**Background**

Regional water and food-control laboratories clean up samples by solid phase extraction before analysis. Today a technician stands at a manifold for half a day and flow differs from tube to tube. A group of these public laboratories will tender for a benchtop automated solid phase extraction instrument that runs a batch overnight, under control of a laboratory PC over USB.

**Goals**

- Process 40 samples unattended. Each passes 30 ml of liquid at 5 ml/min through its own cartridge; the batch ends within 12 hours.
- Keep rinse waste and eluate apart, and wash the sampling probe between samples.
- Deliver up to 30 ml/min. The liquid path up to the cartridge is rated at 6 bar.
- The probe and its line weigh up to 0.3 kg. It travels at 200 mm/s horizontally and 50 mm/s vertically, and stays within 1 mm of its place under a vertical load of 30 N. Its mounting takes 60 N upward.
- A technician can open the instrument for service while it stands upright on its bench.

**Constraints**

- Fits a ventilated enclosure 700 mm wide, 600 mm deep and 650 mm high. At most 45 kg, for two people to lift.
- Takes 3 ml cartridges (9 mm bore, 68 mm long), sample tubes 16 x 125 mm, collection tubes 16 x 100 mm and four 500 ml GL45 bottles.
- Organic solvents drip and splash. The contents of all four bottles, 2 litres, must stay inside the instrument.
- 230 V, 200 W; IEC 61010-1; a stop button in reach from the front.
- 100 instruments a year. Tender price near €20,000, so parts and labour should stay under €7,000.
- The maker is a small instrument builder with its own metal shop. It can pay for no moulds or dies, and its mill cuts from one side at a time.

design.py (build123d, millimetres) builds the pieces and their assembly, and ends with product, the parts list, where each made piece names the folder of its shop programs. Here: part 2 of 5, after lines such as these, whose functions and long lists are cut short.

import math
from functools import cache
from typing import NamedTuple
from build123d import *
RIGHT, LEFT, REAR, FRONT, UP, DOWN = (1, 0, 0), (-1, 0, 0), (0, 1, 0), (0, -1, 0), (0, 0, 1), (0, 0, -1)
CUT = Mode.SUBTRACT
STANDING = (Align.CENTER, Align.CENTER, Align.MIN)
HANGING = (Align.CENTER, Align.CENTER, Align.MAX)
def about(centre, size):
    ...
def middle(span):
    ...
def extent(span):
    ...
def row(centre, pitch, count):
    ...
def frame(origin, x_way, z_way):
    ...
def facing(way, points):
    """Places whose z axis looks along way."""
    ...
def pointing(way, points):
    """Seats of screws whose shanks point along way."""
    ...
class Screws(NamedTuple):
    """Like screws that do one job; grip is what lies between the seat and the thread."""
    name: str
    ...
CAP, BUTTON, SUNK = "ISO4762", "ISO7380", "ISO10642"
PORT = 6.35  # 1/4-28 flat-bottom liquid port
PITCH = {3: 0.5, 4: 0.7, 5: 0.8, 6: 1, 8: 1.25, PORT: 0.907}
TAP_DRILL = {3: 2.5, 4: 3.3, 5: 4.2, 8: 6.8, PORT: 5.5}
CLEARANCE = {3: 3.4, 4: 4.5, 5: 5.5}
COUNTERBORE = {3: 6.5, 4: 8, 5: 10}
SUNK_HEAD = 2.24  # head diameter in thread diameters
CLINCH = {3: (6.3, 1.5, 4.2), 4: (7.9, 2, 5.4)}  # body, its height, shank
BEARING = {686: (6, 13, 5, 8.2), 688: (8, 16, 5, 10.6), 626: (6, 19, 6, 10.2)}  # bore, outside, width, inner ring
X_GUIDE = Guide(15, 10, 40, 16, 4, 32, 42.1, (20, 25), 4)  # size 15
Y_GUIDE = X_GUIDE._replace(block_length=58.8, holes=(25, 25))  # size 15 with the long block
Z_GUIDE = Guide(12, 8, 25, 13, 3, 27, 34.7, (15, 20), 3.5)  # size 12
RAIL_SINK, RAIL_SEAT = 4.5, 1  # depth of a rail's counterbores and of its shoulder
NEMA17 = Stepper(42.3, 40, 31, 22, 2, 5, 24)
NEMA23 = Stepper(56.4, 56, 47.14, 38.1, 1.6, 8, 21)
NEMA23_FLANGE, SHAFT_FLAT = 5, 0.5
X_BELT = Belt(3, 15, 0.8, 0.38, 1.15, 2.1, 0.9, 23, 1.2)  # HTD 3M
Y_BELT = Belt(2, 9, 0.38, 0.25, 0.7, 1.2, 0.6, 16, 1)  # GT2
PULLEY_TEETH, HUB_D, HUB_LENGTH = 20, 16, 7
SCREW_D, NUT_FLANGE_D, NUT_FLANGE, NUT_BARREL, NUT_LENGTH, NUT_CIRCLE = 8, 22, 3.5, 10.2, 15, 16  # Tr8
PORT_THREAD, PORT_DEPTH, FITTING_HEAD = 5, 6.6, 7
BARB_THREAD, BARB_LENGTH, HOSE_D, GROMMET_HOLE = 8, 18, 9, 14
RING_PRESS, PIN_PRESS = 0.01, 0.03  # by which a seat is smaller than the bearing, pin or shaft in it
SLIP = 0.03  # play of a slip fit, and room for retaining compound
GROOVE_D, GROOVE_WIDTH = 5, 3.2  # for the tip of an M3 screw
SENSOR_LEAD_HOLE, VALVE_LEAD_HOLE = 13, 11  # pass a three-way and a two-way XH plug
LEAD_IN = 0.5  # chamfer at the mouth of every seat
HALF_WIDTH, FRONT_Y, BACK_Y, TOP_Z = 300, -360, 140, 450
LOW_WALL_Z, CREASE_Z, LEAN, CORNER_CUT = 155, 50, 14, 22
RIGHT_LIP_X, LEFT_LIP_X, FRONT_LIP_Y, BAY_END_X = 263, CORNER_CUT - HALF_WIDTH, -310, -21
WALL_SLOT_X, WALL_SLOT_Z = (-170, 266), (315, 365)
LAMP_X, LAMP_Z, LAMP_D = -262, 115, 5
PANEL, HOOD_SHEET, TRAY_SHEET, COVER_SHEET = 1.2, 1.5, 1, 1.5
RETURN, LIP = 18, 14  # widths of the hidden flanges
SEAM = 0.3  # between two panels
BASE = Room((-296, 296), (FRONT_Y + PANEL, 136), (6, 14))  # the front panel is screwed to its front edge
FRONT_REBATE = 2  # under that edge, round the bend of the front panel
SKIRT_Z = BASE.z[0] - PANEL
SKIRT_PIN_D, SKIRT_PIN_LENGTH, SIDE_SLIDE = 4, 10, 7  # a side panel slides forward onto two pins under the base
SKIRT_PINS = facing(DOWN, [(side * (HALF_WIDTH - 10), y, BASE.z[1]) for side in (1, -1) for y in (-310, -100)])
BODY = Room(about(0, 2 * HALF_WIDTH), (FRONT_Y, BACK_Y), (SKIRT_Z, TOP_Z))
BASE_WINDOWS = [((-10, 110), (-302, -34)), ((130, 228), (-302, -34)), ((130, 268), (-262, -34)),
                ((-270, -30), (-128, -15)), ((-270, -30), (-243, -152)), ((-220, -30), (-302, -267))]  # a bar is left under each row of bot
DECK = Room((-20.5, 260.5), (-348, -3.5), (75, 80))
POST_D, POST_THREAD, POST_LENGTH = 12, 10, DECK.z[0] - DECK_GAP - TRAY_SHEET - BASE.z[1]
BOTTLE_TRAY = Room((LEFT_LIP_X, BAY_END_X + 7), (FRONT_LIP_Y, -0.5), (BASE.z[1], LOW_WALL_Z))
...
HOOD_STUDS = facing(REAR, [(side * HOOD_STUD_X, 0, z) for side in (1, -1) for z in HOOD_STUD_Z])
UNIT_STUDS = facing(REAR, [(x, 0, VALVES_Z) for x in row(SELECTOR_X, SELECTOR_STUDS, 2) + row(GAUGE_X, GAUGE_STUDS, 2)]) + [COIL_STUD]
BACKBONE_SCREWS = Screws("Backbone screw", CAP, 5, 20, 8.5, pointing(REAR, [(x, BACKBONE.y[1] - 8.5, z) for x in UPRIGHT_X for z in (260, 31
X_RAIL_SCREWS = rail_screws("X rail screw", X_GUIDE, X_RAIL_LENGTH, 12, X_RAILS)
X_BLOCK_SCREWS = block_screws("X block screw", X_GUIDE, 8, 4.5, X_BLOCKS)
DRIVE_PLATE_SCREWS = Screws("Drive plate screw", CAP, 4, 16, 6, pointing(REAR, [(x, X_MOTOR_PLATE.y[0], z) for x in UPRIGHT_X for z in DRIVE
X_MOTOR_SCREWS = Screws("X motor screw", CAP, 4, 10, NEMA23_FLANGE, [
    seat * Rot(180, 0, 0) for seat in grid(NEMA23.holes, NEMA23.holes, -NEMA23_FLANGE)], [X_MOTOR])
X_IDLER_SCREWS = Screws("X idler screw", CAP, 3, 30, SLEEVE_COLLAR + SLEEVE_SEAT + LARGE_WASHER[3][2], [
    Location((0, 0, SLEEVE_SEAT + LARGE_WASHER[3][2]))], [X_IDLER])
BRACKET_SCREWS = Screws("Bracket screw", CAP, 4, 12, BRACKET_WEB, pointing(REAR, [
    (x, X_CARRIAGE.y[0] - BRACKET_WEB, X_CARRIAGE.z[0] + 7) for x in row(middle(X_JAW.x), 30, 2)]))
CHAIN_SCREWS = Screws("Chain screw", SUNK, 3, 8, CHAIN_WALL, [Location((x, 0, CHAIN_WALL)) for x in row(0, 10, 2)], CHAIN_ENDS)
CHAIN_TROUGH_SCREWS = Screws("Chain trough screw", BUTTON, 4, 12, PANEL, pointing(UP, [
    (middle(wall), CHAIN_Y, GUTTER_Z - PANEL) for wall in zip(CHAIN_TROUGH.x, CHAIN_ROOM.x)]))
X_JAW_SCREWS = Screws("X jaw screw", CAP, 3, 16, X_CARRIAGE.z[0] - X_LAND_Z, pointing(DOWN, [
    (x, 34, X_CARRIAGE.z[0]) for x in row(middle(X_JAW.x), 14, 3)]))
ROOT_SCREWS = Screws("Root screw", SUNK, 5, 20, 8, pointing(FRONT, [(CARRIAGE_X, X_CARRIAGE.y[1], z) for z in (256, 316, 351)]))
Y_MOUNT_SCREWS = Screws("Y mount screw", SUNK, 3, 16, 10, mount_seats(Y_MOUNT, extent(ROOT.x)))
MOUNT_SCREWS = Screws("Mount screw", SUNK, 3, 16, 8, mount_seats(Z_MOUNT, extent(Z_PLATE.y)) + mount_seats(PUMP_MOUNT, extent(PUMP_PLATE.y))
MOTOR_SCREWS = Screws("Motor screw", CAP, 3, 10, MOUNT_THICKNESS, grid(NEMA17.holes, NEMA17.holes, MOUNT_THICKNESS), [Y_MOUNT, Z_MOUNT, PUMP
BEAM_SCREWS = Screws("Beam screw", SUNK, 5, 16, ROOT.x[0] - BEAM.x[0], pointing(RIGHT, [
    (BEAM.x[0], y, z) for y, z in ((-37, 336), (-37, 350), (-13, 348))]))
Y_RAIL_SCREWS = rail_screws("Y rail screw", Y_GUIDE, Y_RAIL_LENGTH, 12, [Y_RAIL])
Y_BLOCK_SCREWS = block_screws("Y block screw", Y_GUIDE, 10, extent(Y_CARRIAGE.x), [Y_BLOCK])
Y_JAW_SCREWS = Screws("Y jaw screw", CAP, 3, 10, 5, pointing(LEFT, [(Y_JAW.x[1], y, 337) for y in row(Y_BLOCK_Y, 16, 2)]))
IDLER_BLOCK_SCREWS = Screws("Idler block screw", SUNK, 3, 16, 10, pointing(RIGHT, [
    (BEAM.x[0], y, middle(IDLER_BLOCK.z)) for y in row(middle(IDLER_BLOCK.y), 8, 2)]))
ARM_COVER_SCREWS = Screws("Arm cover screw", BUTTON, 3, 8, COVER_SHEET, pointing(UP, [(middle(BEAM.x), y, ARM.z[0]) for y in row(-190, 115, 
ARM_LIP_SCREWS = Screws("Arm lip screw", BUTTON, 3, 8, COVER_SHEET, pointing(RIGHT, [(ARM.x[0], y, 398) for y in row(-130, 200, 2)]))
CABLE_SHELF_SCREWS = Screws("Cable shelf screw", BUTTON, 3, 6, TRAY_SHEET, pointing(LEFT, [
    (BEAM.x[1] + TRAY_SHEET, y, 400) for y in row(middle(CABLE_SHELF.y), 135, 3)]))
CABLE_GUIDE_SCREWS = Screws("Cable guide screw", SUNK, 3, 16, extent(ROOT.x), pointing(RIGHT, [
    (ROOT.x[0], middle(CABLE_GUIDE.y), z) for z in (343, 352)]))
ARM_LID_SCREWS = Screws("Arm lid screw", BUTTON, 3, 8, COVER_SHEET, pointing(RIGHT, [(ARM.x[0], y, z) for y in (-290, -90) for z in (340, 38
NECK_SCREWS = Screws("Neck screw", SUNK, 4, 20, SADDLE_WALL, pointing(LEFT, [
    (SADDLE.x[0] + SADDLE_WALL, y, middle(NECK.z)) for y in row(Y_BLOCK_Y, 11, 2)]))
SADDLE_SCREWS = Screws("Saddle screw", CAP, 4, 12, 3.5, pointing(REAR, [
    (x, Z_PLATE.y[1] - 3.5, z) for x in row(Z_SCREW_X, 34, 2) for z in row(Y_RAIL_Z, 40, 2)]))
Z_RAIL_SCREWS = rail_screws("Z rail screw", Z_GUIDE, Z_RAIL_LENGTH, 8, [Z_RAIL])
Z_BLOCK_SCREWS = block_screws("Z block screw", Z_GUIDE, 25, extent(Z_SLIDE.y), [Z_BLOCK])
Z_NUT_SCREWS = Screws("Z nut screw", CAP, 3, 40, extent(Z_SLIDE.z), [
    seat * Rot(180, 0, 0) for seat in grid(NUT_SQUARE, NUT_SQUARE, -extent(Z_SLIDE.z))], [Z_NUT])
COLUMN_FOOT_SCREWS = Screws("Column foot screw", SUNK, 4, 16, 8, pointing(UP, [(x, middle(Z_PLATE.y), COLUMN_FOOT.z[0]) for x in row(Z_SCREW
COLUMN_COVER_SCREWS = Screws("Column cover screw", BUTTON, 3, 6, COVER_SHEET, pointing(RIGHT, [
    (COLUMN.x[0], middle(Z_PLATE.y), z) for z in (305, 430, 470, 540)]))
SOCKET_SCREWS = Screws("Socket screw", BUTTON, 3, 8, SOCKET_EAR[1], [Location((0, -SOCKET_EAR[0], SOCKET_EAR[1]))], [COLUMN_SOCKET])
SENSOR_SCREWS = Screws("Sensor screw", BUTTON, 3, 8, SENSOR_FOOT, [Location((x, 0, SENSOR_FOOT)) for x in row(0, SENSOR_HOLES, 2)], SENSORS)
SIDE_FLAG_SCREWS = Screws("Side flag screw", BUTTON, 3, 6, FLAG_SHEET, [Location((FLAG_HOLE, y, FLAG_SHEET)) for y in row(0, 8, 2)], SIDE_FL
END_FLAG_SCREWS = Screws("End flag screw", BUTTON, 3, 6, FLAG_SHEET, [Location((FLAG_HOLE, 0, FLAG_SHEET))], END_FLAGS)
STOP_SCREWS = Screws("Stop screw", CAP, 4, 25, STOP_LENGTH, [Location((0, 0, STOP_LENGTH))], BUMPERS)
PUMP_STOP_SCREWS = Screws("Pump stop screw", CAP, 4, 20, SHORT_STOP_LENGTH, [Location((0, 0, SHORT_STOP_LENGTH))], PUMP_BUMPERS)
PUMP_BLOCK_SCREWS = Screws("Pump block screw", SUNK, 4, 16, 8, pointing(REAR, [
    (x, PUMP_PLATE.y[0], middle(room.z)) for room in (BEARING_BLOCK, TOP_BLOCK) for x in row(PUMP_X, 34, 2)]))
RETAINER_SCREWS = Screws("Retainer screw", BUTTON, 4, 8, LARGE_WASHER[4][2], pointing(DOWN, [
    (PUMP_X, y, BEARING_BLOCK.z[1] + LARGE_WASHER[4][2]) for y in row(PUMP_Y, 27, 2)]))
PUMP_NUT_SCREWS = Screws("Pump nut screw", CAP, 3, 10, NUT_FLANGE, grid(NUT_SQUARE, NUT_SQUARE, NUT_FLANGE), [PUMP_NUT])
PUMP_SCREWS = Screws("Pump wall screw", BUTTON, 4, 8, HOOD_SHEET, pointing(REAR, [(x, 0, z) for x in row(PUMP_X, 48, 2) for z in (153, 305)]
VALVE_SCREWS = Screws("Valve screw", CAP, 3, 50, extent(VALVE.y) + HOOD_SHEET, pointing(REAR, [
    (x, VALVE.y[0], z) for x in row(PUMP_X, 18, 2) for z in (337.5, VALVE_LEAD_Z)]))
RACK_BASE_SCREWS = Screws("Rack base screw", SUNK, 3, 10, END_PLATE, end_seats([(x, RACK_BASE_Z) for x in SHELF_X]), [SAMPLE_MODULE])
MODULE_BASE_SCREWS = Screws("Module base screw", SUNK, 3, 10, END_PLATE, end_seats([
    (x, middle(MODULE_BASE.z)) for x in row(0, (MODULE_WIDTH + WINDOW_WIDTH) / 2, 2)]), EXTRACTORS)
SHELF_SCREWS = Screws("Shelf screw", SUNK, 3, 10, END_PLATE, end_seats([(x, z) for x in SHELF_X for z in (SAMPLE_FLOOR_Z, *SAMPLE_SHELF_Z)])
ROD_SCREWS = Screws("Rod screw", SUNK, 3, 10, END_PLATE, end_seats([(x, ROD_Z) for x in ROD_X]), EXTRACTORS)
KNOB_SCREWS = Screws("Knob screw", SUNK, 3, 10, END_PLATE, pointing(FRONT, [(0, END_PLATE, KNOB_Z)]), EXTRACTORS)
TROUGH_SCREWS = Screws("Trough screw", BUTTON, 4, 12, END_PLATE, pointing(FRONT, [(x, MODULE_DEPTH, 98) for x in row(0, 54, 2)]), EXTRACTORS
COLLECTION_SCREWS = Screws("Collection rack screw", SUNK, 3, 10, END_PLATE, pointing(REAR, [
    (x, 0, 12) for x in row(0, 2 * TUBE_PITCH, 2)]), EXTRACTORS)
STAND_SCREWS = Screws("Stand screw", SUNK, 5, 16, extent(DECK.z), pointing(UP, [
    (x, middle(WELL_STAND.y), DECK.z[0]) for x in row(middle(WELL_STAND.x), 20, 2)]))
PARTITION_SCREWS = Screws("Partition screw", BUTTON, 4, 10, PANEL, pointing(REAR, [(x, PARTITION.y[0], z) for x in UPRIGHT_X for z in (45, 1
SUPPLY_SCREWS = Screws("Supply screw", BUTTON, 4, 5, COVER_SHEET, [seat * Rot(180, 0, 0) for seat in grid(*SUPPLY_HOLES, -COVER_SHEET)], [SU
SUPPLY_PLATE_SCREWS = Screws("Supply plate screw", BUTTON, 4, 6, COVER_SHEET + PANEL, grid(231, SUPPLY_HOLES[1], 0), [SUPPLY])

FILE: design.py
BOARD_SCREWS = Screws("Board screw", BUTTON, 3, 6, BOARD_SIZE[2], grid(*BOARD_HOLES, BOARD_SIZE[2]), [BOARD])
DRIVER_SCREWS = Screws("Driver screw", BUTTON, 4, 10, UNIT_FLANGE, [Location((x, 0, UNIT_FLANGE)) for x in row(0, DRIVER_HOLES, 2)], [DRIVER])
INLET_SCREWS = Screws("Inlet screw", SUNK, 3, 8, UNIT_FLANGE + PANEL, [Location((x, 0, UNIT_FLANGE)) for x in row(0, INLET_HOLES, 2)], [INLET])
FAN_SCREWS = Screws("Fan screw", BUTTON, 4, 35, FAN_DEPTH + PANEL, [seat * Rot(180, 0, 0) for seat in grid(FAN_HOLES, FAN_HOLES, -PANEL)], [FAN])
USB_SCREWS = Screws("USB screw", BUTTON, 3, 6, PANEL, pointing(UP, [(x, 0, -PANEL) for x in row(0, USB_HOLES, 2)]), [USB])
EARTH_SCREWS = Screws("Earth screw", BUTTON, 4, 8, LUG, [Location((0, 0, LUG))], [BASE_EARTH])
CLINCH_NUTS = BACK_SCREWS.nuts + RIDGE_SCREWS.nuts + HOOD_SCREWS.nuts + SUPPLY_PLATE_SCREWS.nuts
SCREWS = [value for value in list(globals().values()) if isinstance(value, Screws)]
SET_SCREW_LENGTH = 4


def on_flat(place, shaft):
    """A set screw that comes along x and bears on the flat of a shaft."""
    return place * frame((shaft / 2 - SHAFT_FLAT + SET_SCREW_LENGTH, 0, 0), UP, RIGHT)


COUPLING_SCREW_Z = row(COUPLING_LENGTH / 2, 16, 2)
COUPLING = frame((PUMP_X, PUMP_Y, COUPLING_Z), REAR, UP)
SET_SCREWS = [on_flat(X_PULLEY * Pos(0, 0, -HUB_LENGTH / 2), NEMA23.shaft), on_flat(Y_PULLEY * Pos(0, 0, -HUB_LENGTH / 2), NEMA17.shaft),
              *[on_flat(COUPLING * Pos(0, 0, z), NEMA17.shaft) for z in COUPLING_SCREW_Z],
              frame((NEEDLE_X, NEEDLE_Y - GROOVE_D / 2 - SET_SCREW_LENGTH, middle(COLUMN_FOOT.z)), RIGHT, FRONT)]


# Features
def datum(place):
    """Lets sizes of the machine be used in a piece whose origin lies at place."""
    return Locations(place.inverse())


def section(room, plane):
    """A plane of the machine, for a sketch of the piece that fills room."""
    return Plane(plane.origin - room.at.position, plane.x_dir, plane.z_dir)


def block(x, y, z, mode=Mode.ADD, radius=0, axis=Axis.Z):
    """A block between limits; radius rounds its edges along the axis."""
    solid = Solid.make_box(extent(x), extent(y), extent(z), Plane((x[0], y[0], z[0])))
    add(solid.fillet(radius, solid.edges().filter_by(axis)) if radius else solid, mode=mode)


def boss(d, z, mode=Mode.ADD):
    """A cylinder about the z axis between two heights."""
    with Locations((0, 0, z[0])):
        Cylinder(d / 2, extent(z), align=STANDING, mode=mode)


def holes(places, d, depth):
    with Locations(*places):
        Cylinder(d / 2, depth, align=HANGING, mode=CUT)


def seats(places, d, depth):
    """Reamed or bored holes with a lead-in."""
    with Locations(*places):
        Cylinder(d / 2, depth, align=HANGING, mode=CUT)
        Cone(d / 2, d / 2 + LEAD_IN, LEAD_IN, align=HANGING, mode=CUT)


def tapped(places, m, depth):
    """Tapped holes, drilled two pitches deeper than their thread."""
    holes(places, m, depth)
    holes(places, TAP_DRILL[m], depth + 2 * PITCH[m])


def clearance(screws, counterbore=0):
    """The holes that screws pass."""
    holes(screws.places, CLEARANCE[screws.m], screws.grip)
    with Locations(*screws.places):
        if screws.standard == SUNK:
            rim, neck = SUNK_HEAD * screws.m / 2, CLEARANCE[screws.m] / 2
            Cone(neck, rim, rim - neck, align=HANGING, mode=CUT)
        if counterbore:
            Cylinder(COUNTERBORE[screws.m] / 2, counterbore, align=STANDING, mode=CUT)


def thread(screws, through=0):
    """The tapped holes that screws go into: blind, or through a wall so thick."""
    mouths = [place * Pos(0, 0, -screws.grip) for place in screws.places]
    if through:
        holes(mouths, screws.m, through)
    else:
        tapped(mouths, screws.m, math.ceil(screws.length - screws.grip + 1.5 * PITCH[screws.m]))


def clinch_holes(screws, sheet):
    with Locations(*screws.nuts):
        Cylinder(CLINCH[screws.m][2] / 2, sheet, align=HANGING, mode=CUT)


def earth_holes(*studs, sheet=PANEL):
    holes([stud * Pos(0, 0, sheet) for stud in studs], 4, sheet)


def sheet(outline, thickness, mode=Mode.ADD):
    """A flat of sheet metal: the outline of its outer face, and its thickness as a vector."""
    corners = list(dict.fromkeys(tuple(point) for point in outline))
    add(Solid.extrude(Face(Wire.make_polygon(corners)), thickness), mode=mode)


def flange(start, end, flat, way, t, length=0, outline=(), relief=(0, 0)):
    """An edge flange with an inside radius of one thickness.

    start and end lie on the outer corner, from which the flat runs along flat and the flange along way. It is
    square and length wide, or follows outline. relief gives the widths of the notches beside its two ends.
    """
    start, end, flat, way = Vector(start), Vector(end), Vector(flat).normalized(), Vector(way).normalized()
    along, inside = (end - start).normalized(), (way - flat * way.dot(flat)).normalized()
    back = (flat - way * flat.dot(way)).normalized()
    setback = 2 * t / math.tan(math.radians(flat.get_angle(way)) / 2)
    for a, b, depth in ((start, end, setback), (start - along * relief[0], start, setback + t / 2), (end, end + along * relief[1], setback + t / 2)):
        if (b - a).length:
            sheet([a, b, b + flat * depth, a + flat * depth], inside * t, CUT)
    centre = start + flat * setback + inside * 2 * t
    apex = (start - centre).normalized()
    outer, inner = [[centre + ray * r for ray in (-inside, apex, -back)] for r in (2 * t, t)]
    bend = Wire([Edge.make_three_point_arc(*outer), Edge.make_line(outer[2], inner[2]),
                 Edge.make_three_point_arc(*inner[::-1]), Edge.make_line(inner[0], outer[0])])
    add(Solid.extrude(Face(bend), end - start))
    sheet([start + way * setback, *(outline or (start + way * length, end + way * length)), end + way * setback], back * t)


def corner_gap(t):
    """How far a flange stops short of the corner of a box."""
    return 2.5 * t


def rail_seat(rail, guide, length):
    """A shallow groove whose one shoulder lines the rail up."""
    with Locations(rail):
        block(length, (-guide.width / 2, guide.width / 2 + 2), (0, RAIL_SEAT), CUT, 3.5)


# Frame and covers
def make_base_plate():
    with BuildPart() as plate:
        with BuildSketch() as outline:
            Rectangle(extent(BASE.x), extent(BASE.y), align=Align.MIN)
            chamfer(outline.vertices().group_by(Axis.Y)[0], CORNER_CUT)
        extrude(amount=extent(BASE.z))
        with datum(BASE.at):
            for x, y in BASE_WINDOWS:
                block(x, y, BASE.z, CUT, 10)
            for screws in (UPRIGHT_SCREWS, RIB_SCREWS, POST_SCREWS, HOOD_SCREWS):
                clearance(screws)
            block(BASE.x, (BASE.y[0], BASE.y[0] + FRONT_REBATE), (BASE.z[0], BASE.z[0] + FRONT_REBATE), CUT)
            thread(SKIRT_SCREWS)
            for screws in (FOOT_SCREWS, EARTH_SCREWS):
                thread(screws, extent(BASE.z))
            seats([pin * Rot(180, 0, 0) for pin in SKIRT_PINS], SKIRT_PIN_D - PIN_PRESS, extent(BASE.z))
    return plate.part


def make_base_rib():
    with BuildPart() as rib:
        with BuildSketch(section(RIB, Plane.YZ.offset(RIB.x[0]))) as outline:
            Polygon((RIB.y[0], RIB.z[0]), (RIB.y[1], RIB.z[0]), (RIB.y[1], RIB.z[1]), (0, RIB.z[1]), (RIB.y[0], RIB.z[0] + RIB_TOE), align=None)
            fillet(outline.vertices(), 3)
        extrude(amount=extent(RIB.x))
        with datum(RIB.at):
            thread(RIB_SCREWS)
            clearance(RIB_SIDE_SCREWS)
    return rib.part


def make_rib_spacer():
    """Ties the left upright, which stands behind the bottles, to its rib."""
    with BuildPart() as spacer, datum(RIB_SPACER.at):
        block(*RIB_SPACER)
        holes(RIB_SPACER_SCREWS.places, RIB_SPACER_HOLE, RIB_SPACER_SCREWS.grip)
    return spacer.part


def side_panel(side, lip_x):
    """The features of a side panel; side is 1 on the right and -1 on the left."""
    x, inward, gap = side * HALF_WIDTH, (-side, 0, 0), corner_gap(PANEL)
    front, rear, top = FRONT_Y + CORNER_CUT, BACK_Y - PANEL, TOP_Z - HOOD_SHEET - SEAM
    brow = lean_y(LOW_WALL_Z) + CORNER_CUT
    ear = brow - CORNER_CUT + 2 * PANEL
    sheet([(x, y, z) for y, z in ((front, SKIRT_Z), (rear, SKIRT_Z), (rear, top), (HOOD_SHEET, top), (HOOD_SHEET, LOW_WALL_Z),
                                  (brow, LOW_WALL_Z), (front, CREASE_Z))], Vector(inward) * PANEL)
    flange((x, front + gap, SKIRT_Z), (x, rear - gap, SKIRT_Z), UP, inward, PANEL, RETURN, relief=(gap, gap))
    flange((x, rear, SKIRT_Z + gap), (x, rear, top), FRONT, inward, PANEL, RETURN, relief=(gap, 0))
    flange((x, HOOD_SHEET, SIDE_FLANGE_Z[0]), (x, HOOD_SHEET, SIDE_FLANGE_Z[1]), REAR, inward, PANEL, RETURN, relief=(PANEL, gap))
    flange((x, brow, LOW_WALL_Z), (x, -SEAM, LOW_WALL_Z), DOWN, inward, PANEL, relief=(PANEL, HOOD_SHEET + SEAM), outline=[
        (x - side * CORNER_CUT, ear, LOW_WALL_Z), (lip_x, ear, LOW_WALL_Z), (lip_x, -SEAM, LOW_WALL_Z)])
    flange((lip_x, FRONT_LIP_Y + 1, LOW_WALL_Z), (lip_x, -SEAM, LOW_WALL_Z), (side, 0, 0), DOWN, PANEL, LIP, relief=(PANEL, 0))
    slot, skirt = SKIRT_PIN_D + 0.4, (SKIRT_Z, BASE.z[0])
    knees = [(pin.position.X, pin.position.Y - SIDE_SLIDE, 0) for pin in SKIRT_PINS if pin.position.X * side > 0]
    for turn, length in ((90, SIDE_SLIDE + slot), (-90 - side * 45, RETURN)):  # bayonet slots: it comes off with the machine standing
        with Locations(*[Location(knee, (0, 0, turn)) for knee in knees]):
            block((0, length), about(0, slot), skirt, CUT)
    holes([Location((x, y, skirt[1])) for x, y, _ in knees], slot, PANEL)
    clinch_holes(BACK_SCREWS, PANEL)
    clinch_holes(LIP_SCREWS, PANEL)
    earth_holes(*EARTH_STUDS[5:7])
    holes([stud * Pos(0, 0, STUD_LENGTH) for stud in HOOD_STUDS], CLEARANCE[4], STUD_LENGTH)
    for z in HOOD_STUD_Z:  # notches for the nut driver
        block(about(side * (HOOD_STUD_X - 5), 20), (rear - PANEL, rear), about(z, 12), CUT)


def make_right_side_panel():
    with BuildPart() as panel, datum(BODY.at):
        side_panel(1, RIGHT_LIP_X)
    return panel.part


def make_left_side_panel():
    with BuildPart() as panel, datum(BODY.at):
        side_panel(-1, LEFT_LIP_X)
        holes([STOP_BUTTON], STOP_HOLE, PANEL)
    return panel.part


def make_front_panel():
    corner, facet, gap = HALF_WIDTH - CORNER_CUT, CORNER_CUT - PANEL, corner_gap(PANEL)
    notch = 2 * PANEL * math.tan(math.radians(45 / 2)) + PANEL / 2  # where the crease meets a cut corner
    strip_x, brow = RIGHT_LIP_X - TRAY_SHEET, lean_y(LOW_WALL_Z)

    def leaning(x, z):
        return Vector(x, lean_y(z), z)

    with BuildPart() as panel, datum(BODY.at):
        sheet([(x, FRONT_Y, z) for x, z in ((-corner, SKIRT_Z), (corner, SKIRT_Z), (corner, CREASE_Z), (-corner, CREASE_Z))], (0, PANEL, 0))
        flange((gap - corner, FRONT_Y, SKIRT_Z), (corner - gap, FRONT_Y, SKIRT_Z), UP, REAR, PANEL, RETURN, relief=(gap, gap))
        flange((notch - corner, FRONT_Y, CREASE_Z), (corner - notch, FRONT_Y, CREASE_Z), DOWN, UP_THE_LEAN, PANEL, outline=[
            leaning(x, z) for x, z in ((notch - corner, CREASE_Z + 1), (-corner, CREASE_Z + 1), (-corner, LOW_WALL_Z), (BAY_END_X, LOW_WALL_Z),
                                       (BAY_END_X, DECK.z[1]), (strip_x, DECK.z[1]), (strip_x, LOW_WALL_Z), (corner, LOW_WALL_Z),
                                       (corner, CREASE_Z + 1), (corner - notch, CREASE_Z + 1))])
        for side, top in ((1, LOW_WALL_Z), (-1, LOW_WALL_Z - gap)):  # the cut corners
            x, out = side * corner, Vector(side * facet, facet, 0)
            flange((x, FRONT_Y, SKIRT_Z + gap), (x, FRONT_Y, CREASE_Z - 1), (-side, 0, 0), out, PANEL, out.length, relief=(gap, PANEL))
            low, high = leaning(x, CREASE_Z + 1), leaning(x, top)
            flange(low, high, (-side, 0, 0), out - UP_THE_LEAN * out.dot(UP_THE_LEAN), PANEL, relief=(0, gap),
                   outline=[low + out, leaning(x, LOW_WALL_Z) + out])
        left, right = 0.5 - corner, BAY_END_X  # the top of the low wall in front of the bottles
        flange(leaning(gap - corner, LOW_WALL_Z), leaning(right - gap, LOW_WALL_Z), -UP_THE_LEAN, REAR, PANEL, relief=(gap, gap), outline=[
            (x, y, LOW_WALL_Z) for x, y in ((gap - corner, brow + gap), (left, brow + gap), (left, FRONT_LIP_Y), (right, FRONT_LIP_Y),
                                            (right, brow + gap), (right - gap, brow + gap))])
        flange((left, FRONT_LIP_Y, LOW_WALL_Z), (right, FRONT_LIP_Y, LOW_WALL_Z), FRONT, DOWN, PANEL, LIP)
        cap_y = FRONT_LIP_Y - 2 * PANEL
        flange(leaning(right, DECK.z[1] + gap), leaning(right, LOW_WALL_Z - gap), LEFT, INTO_THE_LEAN, PANEL,
               relief=(gap / UP_THE_LEAN.Z, gap), outline=[(right, cap_y, DECK.z[1] + 1), (right, cap_y, LOW_WALL_Z - 2 * PANEL)])
        clearance(SKIRT_SCREWS)
        clinch_holes(LIP_SCREWS, PANEL)
        earth_holes(EARTH_STUDS[7])
        holes([LAMP_AT], LAMP_D + 0.2, PANEL)
    return panel.part

def make_hood():
    left, right, foot, shoulder, rear = LEFT_LIP_X + 0.5, RIGHT_LIP_X - 0.5, BASE.z[1], LOW_WALL_Z + SEAM, BACK_Y - PANEL
    ridge = HALF_WIDTH - RETURN - 1
    with BuildPart() as hood, datum(BODY.at):
        sheet([(x, 0, z) for x, z in ((left, foot), (right, foot), (right, shoulder), (HALF_WIDTH, shoulder), (HALF_WIDTH, TOP_Z),
                                      (-HALF_WIDTH, TOP_Z), (-HALF_WIDTH, shoulder), (left, shoulder))], (0, HOOD_SHEET, 0))
        flange((-HALF_WIDTH, 0, TOP_Z), (HALF_WIDTH, 0, TOP_Z), DOWN, REAR, HOOD_SHEET, rear)
        flange((-ridge, rear, TOP_Z), (ridge, rear, TOP_Z), FRONT, DOWN, HOOD_SHEET, RETURN, relief=(HOOD_SHEET, HOOD_SHEET))
        flange((left, 0, foot), (right, 0, foot), UP, REAR, HOOD_SHEET, RETURN)
        block(WALL_SLOT_X, (0, HOOD_SHEET), WALL_SLOT_Z, CUT, 1, Axis.Y)
        block(PUMP_SLOT_X, (0, HOOD_SHEET), PUMP_SLOT_Z, CUT, 3.5, Axis.Y)
        for x, z, d in ((SELECTOR_X, VALVES_Z, SELECTOR_D + 1), (GAUGE_X, VALVES_Z, GAUGE_D + 1), (PUMP_X, VALVE_LEAD_Z, VALVE_LEAD_HOLE)):
            holes(facing(FRONT, [(x, 0, z)]), d, HOOD_SHEET)
        holes(HOOD_GROMMETS + facing(FRONT, [(SPOUT.position.X, 0, SPOUT.position.Z)]), GROMMET_HOLE, HOOD_SHEET)
        holes([LINE_GROMMET], LINE_HOLE, HOOD_SHEET)
        holes([stud * Pos(0, 0, HOOD_SHEET) for stud in HOOD_STUDS + UNIT_STUDS], 3, HOOD_SHEET)
        earth_holes(EARTH_STUDS[8], sheet=HOOD_SHEET)
        clearance(PUMP_SCREWS)
        clearance(VALVE_SCREWS)
        clinch_holes(HOOD_SCREWS, HOOD_SHEET)
        clinch_holes(RIDGE_SCREWS, HOOD_SHEET)
    return hood.part


def make_back_panel():
    wall, skirt = (BACK_Y - PANEL, BACK_Y), HALF_WIDTH - RETURN - 1
    with BuildPart() as panel:
        with datum(BODY.at):
            block(BODY.x, wall, BODY.z)
            flange((-skirt, BACK_Y, SKIRT_Z), (skirt, BACK_Y, SKIRT_Z), UP, FRONT, PANEL, RETURN, relief=(PANEL, PANEL))
            for screws in (BACK_SCREWS, RIDGE_SCREWS, FAN_SCREWS, USB_SCREWS):
                clearance(screws)
            clinch_holes(INLET_SCREWS, PANEL)
            holes(DRAIN_GROMMETS, GROMMET_HOLE, PANEL)
            earth_holes(EARTH_STUDS[4])
        with BuildSketch(section(BODY, Plane.XZ.offset(-BACK_Y))):
            with Locations(*[(x, z) for x in VENT_X for z in VENT_Z]):
                SlotOverall(VENT_LENGTH, VENT_WIDTH, rotation=90)
            for offset in row(0, VENT_WIDTH + 2, 9):  # the fan's grille
                with Locations((FAN.position.X + offset, FAN.position.Z)):
                    SlotOverall(round(2 * math.sqrt((FAN_SIDE / 2 - 3) ** 2 - offset ** 2)), VENT_WIDTH, rotation=90)
            for place, size in ((INLET, INLET_CUT), (USB, USB_CUT)):
                with Locations((place.position.X, place.position.Z)):
                    RectangleRounded(*size, 1)
        extrude(amount=PANEL, mode=CUT)
    return panel.part


def make_bottle_tray():
    (left, right), (front, rear), (floor, top) = BOTTLE_TRAY
    gap = TRAY_CORNER
    with BuildPart() as tray, datum(BOTTLE_TRAY.at):
        block(BOTTLE_TRAY.x, BOTTLE_TRAY.y, (floor, floor + TRAY_SHEET))
        for x, inward, z in ((left, RIGHT, top), (right, LEFT, TRAY_RIGHT_Z)):
            flange((x, front + gap, floor), (x, rear - gap, floor), inward, UP, TRAY_SHEET, z - floor, relief=(gap, gap))
        for y, inward, z in ((front, REAR, top), (rear, FRONT, TRAY_REAR_Z)):
            flange((left + gap, y, floor), (right - gap, y, floor), inward, UP, TRAY_SHEET, relief=(gap, gap), outline=[
                (left + gap, y, z), (TRAY_STEP_X, y, z), (TRAY_STEP_X, y, TRAY_RIGHT_Z), (right - gap, y, TRAY_RIGHT_Z)])
        clearance(LIP_SCREWS)
    return tray.part


def corner_bar(height):
    """Fills the open corner of a tray, which is then welded tight."""
    with BuildPart() as corner:
        Box(TRAY_CORNER, TRAY_CORNER, height, align=STANDING)
    return corner.part


def make_tray_corner():
    return corner_bar(TRAY_RIGHT_Z - BASE.z[1])


def make_spill_corner():
    return corner_bar(SPILL_RIM_Z - SPILL_TRAY.z[0])


def make_bottle_fence():
    """Keeps the bottles from under the syringe."""
    x, y, z = BOTTLE_FENCE
    with BuildPart() as fence, datum(BOTTLE_FENCE.at):
        block(x, (y[0], y[0] + TRAY_SHEET), z)
        flange(*[(end, y[0], z[0]) for end in x], UP, REAR, TRAY_SHEET, extent(y))
    return fence.part


def make_spill_tray():
    """Rimmed all round but for the lip over which it empties into the bottle tray."""
    (left, right), (front, rear), (floor, top) = SPILL_TRAY
    gap, rim, wet = TRAY_CORNER, SPILL_RIM_Z - floor, floor + TRAY_SHEET
    with BuildPart() as tray, datum(SPILL_TRAY.at):
        block(SPILL_TRAY.x, SPILL_TRAY.y, (floor, wet))
        flange((right, front + gap, floor), (right, rear - gap, floor), LEFT, UP, TRAY_SHEET, relief=(gap, gap),
               outline=[(right, front + gap, SPILL_RIM_Z), (right, lean_y(top) + 2 * PANEL, top), (right, rear - gap, top)])
        for y, inward, height in ((front, REAR, rim), (rear, FRONT, rim + DRIP_LIP)):
            flange((left + gap, y, floor), (right - gap, y, floor), inward, UP, TRAY_SHEET, height, relief=(gap, gap))
        flange((left, front + gap, floor), (left, DRIP_Y - gap, floor), RIGHT, UP, TRAY_SHEET, rim, relief=(gap, gap))
        flange((left, DRIP_Y, wet), (left, rear - gap, wet), RIGHT, DOWN, TRAY_SHEET, DRIP_LIP)
        clearance(DECK_SCREWS)
        clearance(LIP_SCREWS)
    return tray.part


def make_deck():
    with BuildPart() as deck, datum(DECK.at):
        block(*DECK, radius=2)
        clearance(DECK_SCREWS)
        clearance(STAND_SCREWS)
        seats([pin * Pos(0, 0, extent(DECK.z)) for pin in DECK_PINS], PIN_D - PIN_PRESS, extent(DECK.z))
    return deck.part


def tapped_bar(d, length, m, depth):
    """A round bar that is tapped at both ends."""
    with BuildPart() as bar:
        Cylinder(d / 2, length, align=STANDING)
        chamfer(bar.edges().filter_by(GeomType.CIRCLE), 0.3)
        tapped([Location((0, 0, length)), Rot(180, 0, 0)], m, depth)
    return bar.part


def make_deck_post():
    return tapped_bar(POST_D, POST_LENGTH, POST_SCREWS.m, POST_THREAD)


def make_partition():
    with BuildPart() as partition:
        with datum(PARTITION.at):
            block(*PARTITION)
            flange(*[(x, PARTITION.y[1], PARTITION.z[1]) for x in (PARTITION.x[0], GUTTER_X)], DOWN, FRONT, PANEL, PARTITION.y[1] - GUTTER_Y,
                   relief=(0, PARTITION.x[1] - GUTTER_X))
            block(about(RIB_X[1], extent(RIB.x) + 1), PARTITION.y, (RIB.z[0], RIB.z[1] + 1), CUT, 1, Axis.Y)  # passes the right rib
            clearance(PARTITION_SCREWS)
            clearance(CHAIN_TROUGH_SCREWS)
            clinch_holes(SUPPLY_PLATE_SCREWS, PANEL)
            holes([seat * Pos(0, 0, PANEL) for seat in SUPPLY_SCREWS.places], COUNTERBORE[5], PANEL)  # round the heads behind the supply plate
            holes([place * Pos(0, 0, PANEL) for place in STANDOFFS], CLINCH[3][2], PANEL)
            earth_holes(*EARTH_STUDS[:4])
        with BuildSketch(section(PARTITION, Plane.XY.offset(GUTTER_Z))):
            with Locations((CHAIN_TROUGH_SCREWS.places[1].position.X, CHAIN_Y)):
                SlotCenterToCenter(CHAIN_TROUGH_TRAVEL, CLEARANCE[CHAIN_TROUGH_SCREWS.m])
        extrude(amount=-PANEL, mode=CUT)
    return partition.part


def make_supply_plate():
    """The supply comes out on it, through the back."""
    with BuildPart() as plate, datum(SUPPLY_PLATE.at):
        block(*SUPPLY_PLATE, radius=3, axis=Axis.Y)
        clearance(SUPPLY_SCREWS)
        clearance(SUPPLY_PLATE_SCREWS)
    return plate.part


def make_chain_trough():
    """Guides the energy chain, and keeps a leak of the needle line from the electrics."""
    x, y, z = CHAIN_ROOM
    with BuildPart() as trough, datum(CHAIN_TROUGH.at):
        block(*CHAIN_TROUGH, radius=3)
        block(*CHAIN_ROOM, CUT, 6.5)
        block(about(SPOUT.position.X, SUMP[0]), (y[0], y[0] + SUMP[1]), (SPOUT.position.Z - 4.5, z[0]), CUT, 6.5)
        holes([SPOUT], BARB_THREAD, y[0] - CHAIN_TROUGH.y[0])
        thread(CHAIN_SCREWS)
        thread(CHAIN_TROUGH_SCREWS)
    return trough.part


def make_controller_board():
    with BuildPart() as board:
        with BuildSketch():
            RectangleRounded(*BOARD_SIZE[:2], BOARD_RADIUS)
            with Locations(*BOARD_CORNERS):
                Circle(BOARD_HOLE / 2, mode=CUT)
        extrude(amount=BOARD_SIZE[2])
    return board.part


# X axis
def make_upright():
    with BuildPart() as upright, datum(UPRIGHT.at):
        block(*UPRIGHT)
        block(UPRIGHT.x, (0, BACKBONE.y[1]), (UPRIGHT_STEP_Z, TOP_Z), CUT, 3.5, Axis.X)
        holes(facing(RIGHT, [(UPRIGHT.x[1], CABLE_WINDOW_Y, CABLE_WINDOW_Z)]), CABLE_WINDOW_D, extent(UPRIGHT.x))
        for screws in (UPRIGHT_SCREWS, BACKBONE_SCREWS, DRIVE_PLATE_SCREWS, PARTITION_SCREWS):
            thread(screws)
        thread(RIB_SPACER_SCREWS, extent(UPRIGHT.x))
        seats([dowel * Pos(0, 0, 8) for dowel in BACKBONE_DOWELS], 5 - PIN_PRESS, 10)
    return upright.part


def make_backbone():
    with BuildPart() as backbone, datum(BACKBONE.at):
        block(*BACKBONE)
        for rail in X_RAILS:
            rail_seat(rail, X_GUIDE, about(0, 2 * X_RAIL_LENGTH))
        clearance(BACKBONE_SCREWS, extent(BACKBONE.y))
        holes(facing(FRONT, [(X_LEAD_HOLE[0], BACKBONE.y[0], X_LEAD_HOLE[1])]), SENSOR_LEAD_HOLE, extent(BACKBONE.y))  # for the sensor's lead
        for screws in (X_RAIL_SCREWS, STOP_SCREWS, SENSOR_SCREWS, DRIVER_SCREWS):
            thread(screws)
        seats([BACKBONE_DOWELS[0] * Pos(0, 0, 8) * Rot(180, 0, 0)], 5.02, extent(BACKBONE.y))
        block(about(UPRIGHT_X[1], 7), BACKBONE.y, about(BACKBONE_DOWELS[1].position.Z, 5.02), CUT, 2.2, Axis.Y)  # the second dowel only levels it
    return backbone.part


def make_x_motor_plate():
    with BuildPart() as plate, datum(X_MOTOR_PLATE.at):
        block(*X_MOTOR_PLATE, radius=3, axis=Axis.Y)
        seats([X_MOTOR * Rot(180, 0, 0)], NEMA23.pilot + 0.1, extent(X_MOTOR_PLATE.y))  # NEMA 23 pilot
        thread(X_MOTOR_SCREWS, extent(X_MOTOR_PLATE.y))
        clearance(DRIVE_PLATE_SCREWS)
    return plate.part


def make_idler_plate():
    with BuildPart() as plate:
        with BuildSketch(section(IDLER_PLATE, Plane.XZ.offset(-IDLER_PLATE.y[1]))):
            with Locations((X_IDLER_X, X_BELT_Z)):
                RectangleRounded(extent(IDLER_PLATE.x), extent(IDLER_PLATE.z), 3)
            with Locations(*[(UPRIGHT_X[1], z) for z in DRIVE_PLATE_Z]):
                SlotCenterToCenter(TENSION_TRAVEL, CLEARANCE[4], mode=CUT)
        extrude(amount=extent(IDLER_PLATE.y))
        with datum(IDLER_PLATE.at):
            thread(X_IDLER_SCREWS, extent(IDLER_PLATE.y))
    return plate.part


def make_idler_sleeve():
    with BuildPart() as sleeve:
        boss(SLEEVE_COLLAR_D, (-SLEEVE_COLLAR, -1))
        boss(SLEEVE_SHOULDER, (-1, 0))
        boss(BEARING[686][0], (0, SLEEVE_SEAT))
        chamfer(sleeve.edges().group_by(Axis.Z)[-1], 0.3)
        boss(SLEEVE_BORE, (-SLEEVE_COLLAR, SLEEVE_SEAT), CUT)
    return sleeve.part


def make_x_carriage():
    with BuildPart() as carriage, datum(X_CARRIAGE.at):
        block(*X_CARRIAGE, radius=3, axis=Axis.Y)
        clearance(X_BLOCK_SCREWS, extent(X_CARRIAGE.y))
        clearance(ROOT_SCREWS)
        thread(BRACKET_SCREWS, extent(X_CARRIAGE.y))
        thread(SIDE_FLAG_SCREWS, extent(X_CARRIAGE.y))
        seats([ROOT_DOWELS[0] * Pos(0, 0, 6)], 4.02, extent(X_CARRIAGE.y))
        block(about(CARRIAGE_X, 4.02), X_CARRIAGE.y, about(ROOT_DOWELS[1].position.Z, 5.5), CUT, 2, Axis.Y)  # the second dowel only stops it turning
    return carriage.part


def make_belt_bracket():
    x, y, z = BELT_BRACKET
    with BuildPart() as bracket, datum(BELT_BRACKET.at):
        block(x, y, (z[0], X_CARRIAGE.z[0]), radius=2)
        block(x, (X_CARRIAGE.y[0] - BRACKET_WEB, X_CARRIAGE.y[0]), z)
        block(*CHAIN_POST)
        block(x, about(X_BELT_Y, 18), (z[0], z[0] + X_BELT.land + X_BELT.back), CUT)
        clearance(BRACKET_SCREWS)
        clearance(X_JAW_SCREWS)
        thread(CHAIN_SCREWS)
    return bracket.part


def jaw_grooves(place, belt):
    """Grooves for a belt's teeth, open toward +y; place lies on the middle of the belt."""
    width = belt.tooth_root + 0.1
    with Locations(place):
        for x in row(0, belt.pitch, JAW_GROOVES):
            block(about(x, width), (-belt.width / 2 - width, belt.width), (-belt.tooth_height - 0.1, 0), CUT, width / 2 - 0.05)


def make_x_belt_jaw():
    with BuildPart() as jaw, datum(X_JAW.at):
        block(*X_JAW)
        jaw_grooves(Location((middle(X_JAW.x), X_BELT_Y, X_LAND_Z)), X_BELT)
        thread(X_JAW_SCREWS, extent(X_JAW.z))
    return jaw.part


# Y axis
def make_root_plate():
    with BuildPart() as root:
        with BuildSketch(section(ROOT, Plane.YZ.offset(ROOT.x[0]))) as outline:
            Polygon((ROOT_HEEL_Y, ROOT.z[0]), (ROOT.y[1], ROOT.z[0]), (ROOT.y[1], ROOT.z[1]), (ROOT.y[0], ROOT.z[1]),
                    (ROOT.y[0], TONGUE_Z), (ROOT_HEEL_Y, TONGUE_Z), align=None)
            fillet(outline.vertices().sort_by_distance((ROOT_HEEL_Y, TONGUE_Z, 0))[0], 6.5)
            chamfer(outline.vertices().sort_by_distance((ROOT.y[0], ROOT.z[1], 0))[0], 5)  # clears the round corner of the beam's pocket
        extrude(amount=extent(ROOT.x))
        with datum(ROOT.at):
            thread(ROOT_SCREWS)
            thread(BEAM_SCREWS, extent(ROOT.x))
            holes([BUMPERS[3]], STOP_SCREWS.m, extent(ROOT.x))
            clearance(Y_MOUNT_SCREWS)
            clearance(CABLE_GUIDE_SCREWS)
            seats([dowel * Pos(0, 0, 6) * Rot(180, 0, 0) for dowel in ROOT_DOWELS], 4 - PIN_PRESS, 8)
    return root.part


def make_motor_mount():
    with BuildPart() as mount:
        Box(MOUNT_SIDE, MOUNT_SIDE, MOUNT_THICKNESS, align=STANDING)
        chamfer(mount.edges().filter_by(Axis.Z).group_by(Axis.Y)[0], 4.5)  # lets the motor's lead pass
        seats([Rot(180, 0, 0)], NEMA17.pilot + 0.1, MOUNT_THICKNESS)  # NEMA 17 pilot
        with datum(Z_MOUNT):
            clearance(MOTOR_SCREWS)
            thread(MOUNT_SCREWS)
            thread(SENSOR_SCREWS, MOUNT_THICKNESS)
    return mount.part


def make_beam():
    with BuildPart() as beam, datum(BEAM.at):
        block(*BEAM)
        rail_seat(Y_RAIL, Y_GUIDE, about(0, 2 * Y_RAIL_LENGTH))
        block(ROOT.x, (ROOT.y[0] - 0.5, ROOT.y[1]), ROOT.z, CUT, 4.5, Axis.X)
        clearance(BEAM_SCREWS)
        clearance(IDLER_BLOCK_SCREWS)
        for screws in (Y_RAIL_SCREWS, SENSOR_SCREWS, ARM_LID_SCREWS, ARM_LIP_SCREWS, CABLE_SHELF_SCREWS):
            thread(screws, extent(BEAM.x))
        holes([BUMPERS[2]], STOP_SCREWS.m, extent(BEAM.x))
        thread(ARM_COVER_SCREWS)
    return beam.part


def make_y_carriage():
    with BuildPart() as carriage, datum(Y_CARRIAGE.at):
        block(*Y_CARRIAGE)
        block(*NECK)
        block(*BLOCK_LEDGE)  # lies against the block's reference side
        block((Y_LAND_X - Y_BELT.land - Y_BELT.back, Y_LAND_X), Y_CARRIAGE.y, about(Y_BELT_Z, Y_BELT.width + 2), CUT)
        clearance(Y_BLOCK_SCREWS)
        thread(Y_JAW_SCREWS, extent(Y_CARRIAGE.x))
        thread(SIDE_FLAG_SCREWS, extent(Y_CARRIAGE.x))
        thread(NECK_SCREWS)
        seats(NECK_DOWELS, COLUMN_DOWEL_D - PIN_PRESS, COLUMN_DOWEL_LENGTH / 2 + 2)
    return carriage.part


def make_y_belt_jaw():
    with BuildPart() as jaw, datum(Y_JAW.at):
        block(*Y_JAW)
        jaw_grooves(frame((Y_LAND_X, Y_BLOCK_Y, Y_BELT_Z), FRONT, LEFT), Y_BELT)
        clearance(Y_JAW_SCREWS)
    return jaw.part


def make_idler_block():
    with BuildPart() as idler:
        with datum(IDLER_BLOCK.at):
            block(*IDLER_BLOCK)
            block((Y_MOTOR_X - IDLER_SEAT_D / 2 - 2, 0), IDLER_BLOCK.y, (IDLER_BLOCK.z[1] - IDLER_SEAT, IDLER_BLOCK.z[1]), CUT)
            thread(IDLER_BLOCK_SCREWS)
        with BuildSketch(section(IDLER_BLOCK, Plane.XY.offset(IDLER_BLOCK.z[0]))):
            with Locations((Y_MOTOR_X, Y_IDLER_Y)):
                SlotCenterToCenter(TENSION_TRAVEL, CLEARANCE[3], rotation=90)
        extrude(amount=extent(IDLER_BLOCK.z), mode=CUT)
    return idler.part


def make_idler_seat():
    with BuildPart() as seat:
        boss(IDLER_SEAT_D, (0, IDLER_SEAT))
        boss(IDLER_SEAT_BORE, (0, IDLER_SEAT), CUT)
    return seat.part


def make_cable_guide():
    """Holds cable and line between the belt and the edge of the wall slot."""
    x, y, z = CABLE_GUIDE
    with BuildPart() as guide, datum(CABLE_GUIDE.at):
        block(*CABLE_GUIDE)
        block((GUIDE_LEG_X, 0), y, (0, GUIDE_ARM_Z), CUT, 2.2, Axis.Y)
        holes(facing(FRONT, [(CABLE_X, y[0], CABLE_Z)]), CABLE_EYE, extent(y))
        block(about(CABLE_X, CABLE_THROAT), y, (CABLE_Z, z[1]), CUT)  # the cable is pushed in from above
        thread(CABLE_GUIDE_SCREWS)
    return guide.part


def make_cable_shelf():
    """Carries the rolling loop over the rail; the loop's moving end dips through the slot."""
    x, y, z = CABLE_SHELF
    floor = (z[0], z[0] + TRAY_SHEET)
    with BuildPart() as shelf, datum(CABLE_SHELF.at):
        block(x, y, floor)
        flange(*[(x[0], end, z[0]) for end in y], RIGHT, UP, TRAY_SHEET, extent(z))
        block(*CABLE_SLOT, floor, CUT, 2)
        clearance(CABLE_SHELF_SCREWS)
        holes([Location((CABLE_X - 1, tie, floor[1])) for tie in (-35, -160)], 2.5, TRAY_SHEET)  # for the ties of the run that lies still
    return shelf.part

def make_arm_cover():
    """Its slot is open at the rear, so that it slides off past the column."""
    (left, right), (tip, rear), (bottom, top) = ARM
    gap, wall = corner_gap(COVER_SHEET), (right - COVER_SHEET, right)
    with BuildPart() as cover, datum(ARM.at):
        block(wall, ARM.y, ARM.z)
        for z, flat in ((top, DOWN), (bottom, UP)):
            flange((right, tip + gap, z), (right, rear, z), flat, LEFT, COVER_SHEET, relief=(gap, 0),
                   outline=[(right - gap, tip + gap, z), (right - gap, tip, z), (left, tip, z), (left, rear, z)])
        flange((left, ARM_LID.y[0], top), (left, rear, top), RIGHT, DOWN, COVER_SHEET, ARM_LIP, relief=(COVER_SHEET + SEAM, 0))
        low, high = bottom + COVER_SHEET + SEAM, top - COVER_SHEET - SEAM
        flange((right, tip, bottom + gap), (right, tip, top - gap), REAR, LEFT, COVER_SHEET, outline=[
            (x, tip, z) for x, z in ((right - gap, bottom + gap), (right - gap, low), (left, low), (left, high), (right - gap, high), (right - gap, top - gap))])
        block(wall, (ARM_SLOT_Y, 0), ARM_SLOT_Z, CUT, 1, Axis.X)
        clearance(ARM_COVER_SCREWS)
        clearance(ARM_LIP_SCREWS)
    return cover.part


def make_arm_lid():
    with BuildPart() as lid, datum(ARM_LID.at):
        block(*ARM_LID)
        clearance(ARM_LID_SCREWS)
    return lid.part


# Z axis
def dowel_seats(dowels, wall):
    """A reamed hole places the joint; a slot that points at it only stops the joint turning."""
    hole, slot = [dowel * Rot(180, 0, 0) for dowel in dowels]
    seats([hole], COLUMN_DOWEL_FIT, wall)
    with Locations(frame(slot.position, hole.position - slot.position, Plane(slot).z_dir)):
        block(about(0, DOWEL_SLOT_LENGTH), about(0, COLUMN_DOWEL_FIT), (-DOWEL_SLOT_DEPTH, 0), CUT, 1.5)


def make_saddle():
    x, y, z = SADDLE
    with BuildPart() as saddle, datum(SADDLE.at):
        block((x[0], x[0] + SADDLE_WALL), y, z)
        block(x, (y[1] - SADDLE_WALL, y[1]), z)
        clearance(NECK_SCREWS)
        thread(SADDLE_SCREWS, SADDLE_WALL)
        dowel_seats(NECK_DOWELS, SADDLE_WALL)
        seats(PLATE_DOWELS, COLUMN_DOWEL_D - PIN_PRESS, SADDLE_WALL)
        holes(facing(LEFT, [(x[0], Y_BLOCK_Y, SADDLE_WINDOW_Z)]), SADDLE_WINDOW_D, SADDLE_WALL)
    return saddle.part


def make_z_plate():
    with BuildPart() as plate, datum(Z_PLATE.at):
        block(*Z_PLATE)
        rail_seat(Z_RAIL, Z_GUIDE, (-Z_RAIL_LENGTH, Z_RAIL_LENGTH / 2 + 5))
        thread(Z_RAIL_SCREWS, extent(Z_PLATE.y))
        holes(BUMPERS[4:], STOP_SCREWS.m, extent(Z_PLATE.y))
        block(*LEAD_CHANNEL, CUT, 4.5, Axis.Y)
        thread(SOCKET_SCREWS, extent(Z_PLATE.y))
        clearance(SADDLE_SCREWS, extent(Z_PLATE.y))
        dowel_seats(PLATE_DOWELS, extent(Z_PLATE.y))
        clearance(MOUNT_SCREWS)
        thread(COLUMN_FOOT_SCREWS)
        thread(COLUMN_COVER_SCREWS)
    return plate.part


def make_z_slide():
    with BuildPart() as slide, datum(Z_SLIDE.at):
        block(*Z_SLIDE)
        block(*NOSE)
        seats([Z_NUT], NUT_BARREL + 0.1, extent(Z_SLIDE.z))
        clearance(Z_NUT_SCREWS)
        clearance(Z_BLOCK_SCREWS)
        thread(END_FLAG_SCREWS)
        seats([HUB], HUB_SHANK_D, extent(NOSE.z))
        holes(facing(FRONT, [(NEEDLE_X, NOSE.y[0], Z_BLOCK_Z)]), 3, NEEDLE_Y - NOSE.y[0])
    return slide.part


def make_column_foot():
    x, y, z = COLUMN_FOOT
    with BuildPart() as foot:
        with BuildSketch(section(COLUMN_FOOT, Plane.XY.offset(z[0]))) as outline:
            with Locations((middle(x), middle(y))):
                Rectangle(extent(x), extent(y))
            with Locations((NEEDLE_X, TOE_Y)):
                Rectangle(TOE_WIDTH, y[0] - TOE_Y, align=(Align.CENTER, Align.MIN))
            levels = outline.vertices().group_by(Axis.Y)
            fillet(levels[0] + levels[1], 3.2)
        extrude(amount=extent(z))
        with datum(COLUMN_FOOT.at):
            mouth = Location((Z_SCREW_X, Z_SCREW_Y, z[1]))
            seats([mouth], BEARING[688][1] - RING_PRESS, BEARING[688][2])  # 688 bearing, N7
            holes([mouth], BEARING[688][1] - 2, extent(z))
            seats([Location((NEEDLE_X, NEEDLE_Y, z[1]))], GUIDE_D, extent(z))
            holes(facing(FRONT, [(NEEDLE_X, TOE_Y, middle(z))]), 3, NEEDLE_Y - TOE_Y)
            clearance(COLUMN_FOOT_SCREWS)
    return foot.part


def make_column_cover():
    (left, right), (front, rear), (bottom, top) = COLUMN
    gap, wall = corner_gap(COVER_SHEET), (front, front + COVER_SHEET)
    with BuildPart() as cover, datum(COLUMN.at):
        block(COLUMN.x, wall, COLUMN.z)
        for x, flat in ((left, RIGHT), (right, LEFT)):
            flange((x, front, bottom), (x, front, top - gap), flat, REAR, COVER_SHEET, relief=(0, gap),
                   outline=[(x, rear, bottom), (x, rear, top), (x, front + gap, top), (x, front + gap, top - gap)])
        a, b = left + COVER_SHEET + SEAM, right - COVER_SHEET - SEAM
        flange((left + gap, front, top), (right - gap, front, top), DOWN, REAR, COVER_SHEET, outline=[
            (x, y, top) for x, y in ((left + gap, front + gap), (a, front + gap), (a, rear), (b, rear), (b, front + gap), (right - gap, front + gap))])
        block(COLUMN_SLOT_X, wall, COLUMN_SLOT_Z, CUT, 1, Axis.Y)
        block(COLUMN_SLOT_X, wall, (bottom, COLUMN_FOOT.z[1] + 0.5), CUT)
        block((left, left + COVER_SHEET), (Y_BLOCK_Y - SADDLE_WINDOW_D / 2, 0), (NECK.z[1], SADDLE.z[1] - 2), CUT, 3, Axis.X)  # slides over the cable
        clearance(COLUMN_COVER_SCREWS)
    return cover.part


def ports(mouths):
    """1/4-28 flat-bottom ports."""
    holes(mouths, PORT, PORT_THREAD)
    holes(mouths, TAP_DRILL[PORT], PORT_DEPTH)


def groove(d, z):
    """Takes the tip of the screw that holds a shank of diameter d."""
    with Locations((0, 0, z)):
        Cylinder(d / 2, GROOVE_WIDTH, mode=CUT)
        Cylinder(GROOVE_D / 2, GROOVE_WIDTH)


def make_needle_hub():
    with BuildPart() as hub:
        boss(HUB_HEAD_D, (0, HUB_HEAD))
        boss(HUB_SHANK_D - HUB_PLAY, (-HUB_SHANK, 0))
        boss(HUB_SHANK_D, (HUB_CLIP_Z, HUB_CLIP_Z + CLIP_GROOVE), CUT)
        boss(CLIP_GROOVE_D, (HUB_CLIP_Z, HUB_CLIP_Z + CLIP_GROOVE))
        block(about(0, HUB_SHANK_D), (-HUB_SHANK_D, -HUB_FLAT), HUB_FLAT_Z, CUT)
        chamfer(hub.edges().group_by(Axis.Z)[0] + hub.edges().group_by(Axis.Z)[-1], LEAD_IN)
        ports([Location((0, 0, HUB_HEAD))])
        boss(HUB_BORE, (-HUB_SHANK, HUB_HEAD), CUT)
    return hub.part


def make_needle():
    with BuildPart() as needle:
        with BuildSketch():
            Circle(NEEDLE_D / 2)
            Circle(NEEDLE_BORE / 2, mode=CUT)
        extrude(amount=NEEDLE_LENGTH)
        boss(NEEDLE_D, (0, TIP_LENGTH), CUT)
        Cone(TIP_D / 2, NEEDLE_D / 2, TIP_LENGTH, align=STANDING)
        boss(NEEDLE_BORE, (0, TIP_LENGTH), CUT)
    return needle.part


def make_needle_spring():
    with BuildPart() as spring:
        boss(SPRING_D, (0, SPRING_FITTED))
        boss(SPRING_D - 2 * SPRING_WIRE, (0, SPRING_FITTED), CUT)
    return spring.part


def make_spring_cup():
    """z = 0 is the spring's seat; the rim meets the slide's nose before the spring is solid."""
    with BuildPart() as cup:
        boss(CUP_D, (-CUP_FLOOR, SPRING_FITTED - FLOAT))
        chamfer(cup.edges().filter_by(GeomType.CIRCLE), 0.3)
        boss(CUP_BORE, (0, SPRING_FITTED), CUT)
        boss(HUB_SHANK_D + 0.1, (-CUP_FLOOR, 0), CUT)
    return cup.part


def make_needle_guide():
    length = extent(COLUMN_FOOT.z)
    with BuildPart() as guide:
        boss(GUIDE_RIM_D, (0, GUIDE_RIM))
        boss(GUIDE_D - GUIDE_PLAY, (-length, 0))
        groove(GUIDE_D, -length / 2)
        chamfer(guide.edges().group_by(Axis.Z)[0], LEAD_IN)
        seats([Location((0, 0, GUIDE_RIM))], GUIDE_BORE, length + GUIDE_RIM)
    return guide.part


def home_flag(width, height, screws):
    """A blade for a slotted sensor, standing on its foot."""
    with BuildPart() as flag:
        block((-FLAG_SHEET / 2, FLAG_FOOT), about(0, width), (0, FLAG_SHEET))
        flange(*[(-FLAG_SHEET / 2, y, 0) for y in about(0, width)], RIGHT, UP, FLAG_SHEET, height)
        holes(screws.seats, CLEARANCE[screws.m], FLAG_SHEET)
    return flag.part


def make_side_flag():
    return home_flag(*SIDE_FLAG, SIDE_FLAG_SCREWS)


def make_end_flag():
    return home_flag(*END_FLAG, END_FLAG_SCREWS)


# Syringe pump
def make_pump_plate():
    with BuildPart() as plate, datum(PUMP_PLATE.at):
        block(*PUMP_PLATE)
        block(PUMP_SLOT_X, PUMP_PLATE.y, PUMP_SLOT_Z, CUT, 3.5, Axis.Y)
        clearance(PUMP_BLOCK_SCREWS)
        clearance(MOUNT_SCREWS)
        thread(PUMP_SCREWS, extent(PUMP_PLATE.y))
        thread(VALVE_SCREWS, extent(PUMP_PLATE.y))
        thread(PUMP_STOP_SCREWS, extent(PUMP_PLATE.y))
        holes(facing(FRONT, [(PUMP_X, PUMP_PLATE.y[0], VALVE_LEAD_Z)]), VALVE_LEAD_HOLE, extent(PUMP_PLATE.y))
    return plate.part


def make_bearing_block():
    _, outside, width, _ = BEARING[626]
    with BuildPart() as housing, datum(BEARING_BLOCK.at):
        block(*BEARING_BLOCK)
        seats([PUMP_SCREW], outside, 2 * width)  # two 626 bearings
        holes([PUMP_SCREW], outside - 3, extent(BEARING_BLOCK.z))
        seats([Location((x, PUMP_Y, BEARING_BLOCK.z[1])) for x in SHAFT_X], SHAFT_D - PIN_PRESS, extent(BEARING_BLOCK.z))
        thread(RETAINER_SCREWS)
        thread(PUMP_BLOCK_SCREWS)
    return housing.part


def make_top_block():
    with BuildPart() as top, datum(TOP_BLOCK.at):
        block(*TOP_BLOCK)
        seats(facing(DOWN, [(x, PUMP_Y, TOP_BLOCK.z[0]) for x in SHAFT_X]), SHAFT_D + SLIP, extent(TOP_BLOCK.z))
        thread(SENSOR_SCREWS)
        thread(PUMP_BLOCK_SCREWS)
    return top.part


def make_pump_sled():
    x, y, z = SLED
    with BuildPart() as sled:
        with BuildSketch(section(SLED, Plane.XY.offset(z[0]))) as plan:
            with Locations((PUMP_X, middle(y))):
                Rectangle(extent(x), extent(y))
            with Locations((PUMP_X, FORK_Y)):
                Rectangle(FORK_WIDTH, y[0] - FORK_Y, align=(Align.CENTER, Align.MIN))
            fillet(plan.vertices().group_by(Axis.Y)[1].sort_by(Axis.X)[1:3], FORK_ROOT)
            with Locations((PUMP_X, FORK_Y)):
                SlotCenterToCenter(2 * (SYRINGE_Y - FORK_Y), CLEARANCE[4], rotation=90, mode=CUT)
        extrude(amount=FORK_HEIGHT)
        with datum(SLED.at):
            block(*SLED)
            seats([Location((shaft, PUMP_Y, z[1])) for shaft in SHAFT_X], BUSH_D + SLIP, extent(z))  # two LM8 ball bushes each
            seats([PUMP_NUT], NUT_BARREL + 0.1, extent(z))
            thread(PUMP_NUT_SCREWS)
            thread(END_FLAG_SCREWS)
    return sled.part


# Racks
def end_plate():
    """The blank of a module's end plate."""
    block(about(0, MODULE_WIDTH), (0, END_PLATE), (0, MODULE_HEIGHT), radius=2, axis=Axis.Y)


def make_sample_end_plate():
    with BuildPart() as plate:
        end_plate()
        block(about(0, HAND_SLOT_WIDTH), (0, END_PLATE), HAND_SLOT_Z, CUT, 5, Axis.Y)
        with datum(SAMPLE_MODULE):
            clearance(RACK_BASE_SCREWS)
            clearance(SHELF_SCREWS)
    return plate.part


def make_module_front():
    """The drawer closes the lower part of its opening, and leaves the window."""
    with BuildPart() as plate:
        end_plate()
        block(about(0, WINDOW_WIDTH), (0, END_PLATE), (-END_PLATE, WINDOW_Z[1]), CUT, 2, Axis.Y)
        with datum(EXTRACTORS[0]):
            clearance(MODULE_BASE_SCREWS)
            clearance(ROD_SCREWS)
    return plate.part


def make_drawer_front():
    with BuildPart() as plate:
        block(*DRAWER_FRONT, radius=1, axis=Axis.Y)
        with datum(EXTRACTORS[0]):
            clearance(KNOB_SCREWS)
            clearance(COLLECTION_SCREWS)
    return plate.part


def make_module_back():
    with BuildPart() as plate:
        end_plate()
        holes(facing(REAR, [(0, END_PLATE, TROUGH_DRAIN_Z)]), 20, END_PLATE)  # round the drain's barb
        with datum(EXTRACTORS[0] * Pos(0, MODULE_INSIDE[1], 0)):
            for screws in (MODULE_BASE_SCREWS, ROD_SCREWS, TROUGH_SCREWS):
                clearance(screws)
    return plate.part


def shelf_blank():
    """A shelf with the threads for both end plates."""
    block(about(0, MODULE_WIDTH), MODULE_INSIDE, about(0, SHELF))
    with datum(SAMPLE_MODULE * Pos(0, 0, RACK_BASE_Z)):
        thread(RACK_BASE_SCREWS)


def pin_seats(pins, z):
    """The front pin places a rack, and the rear one keeps it from turning."""
    for (x, y), play in zip(pins, (0.1, 0.3)):
        seats(facing(DOWN, [(x, y, z[0])]), PIN_D + play, extent(z))


def make_rack_base():
    with BuildPart() as base:
        shelf_blank()
        pin_seats(SAMPLE_PINS, about(0, SHELF))
    return base.part
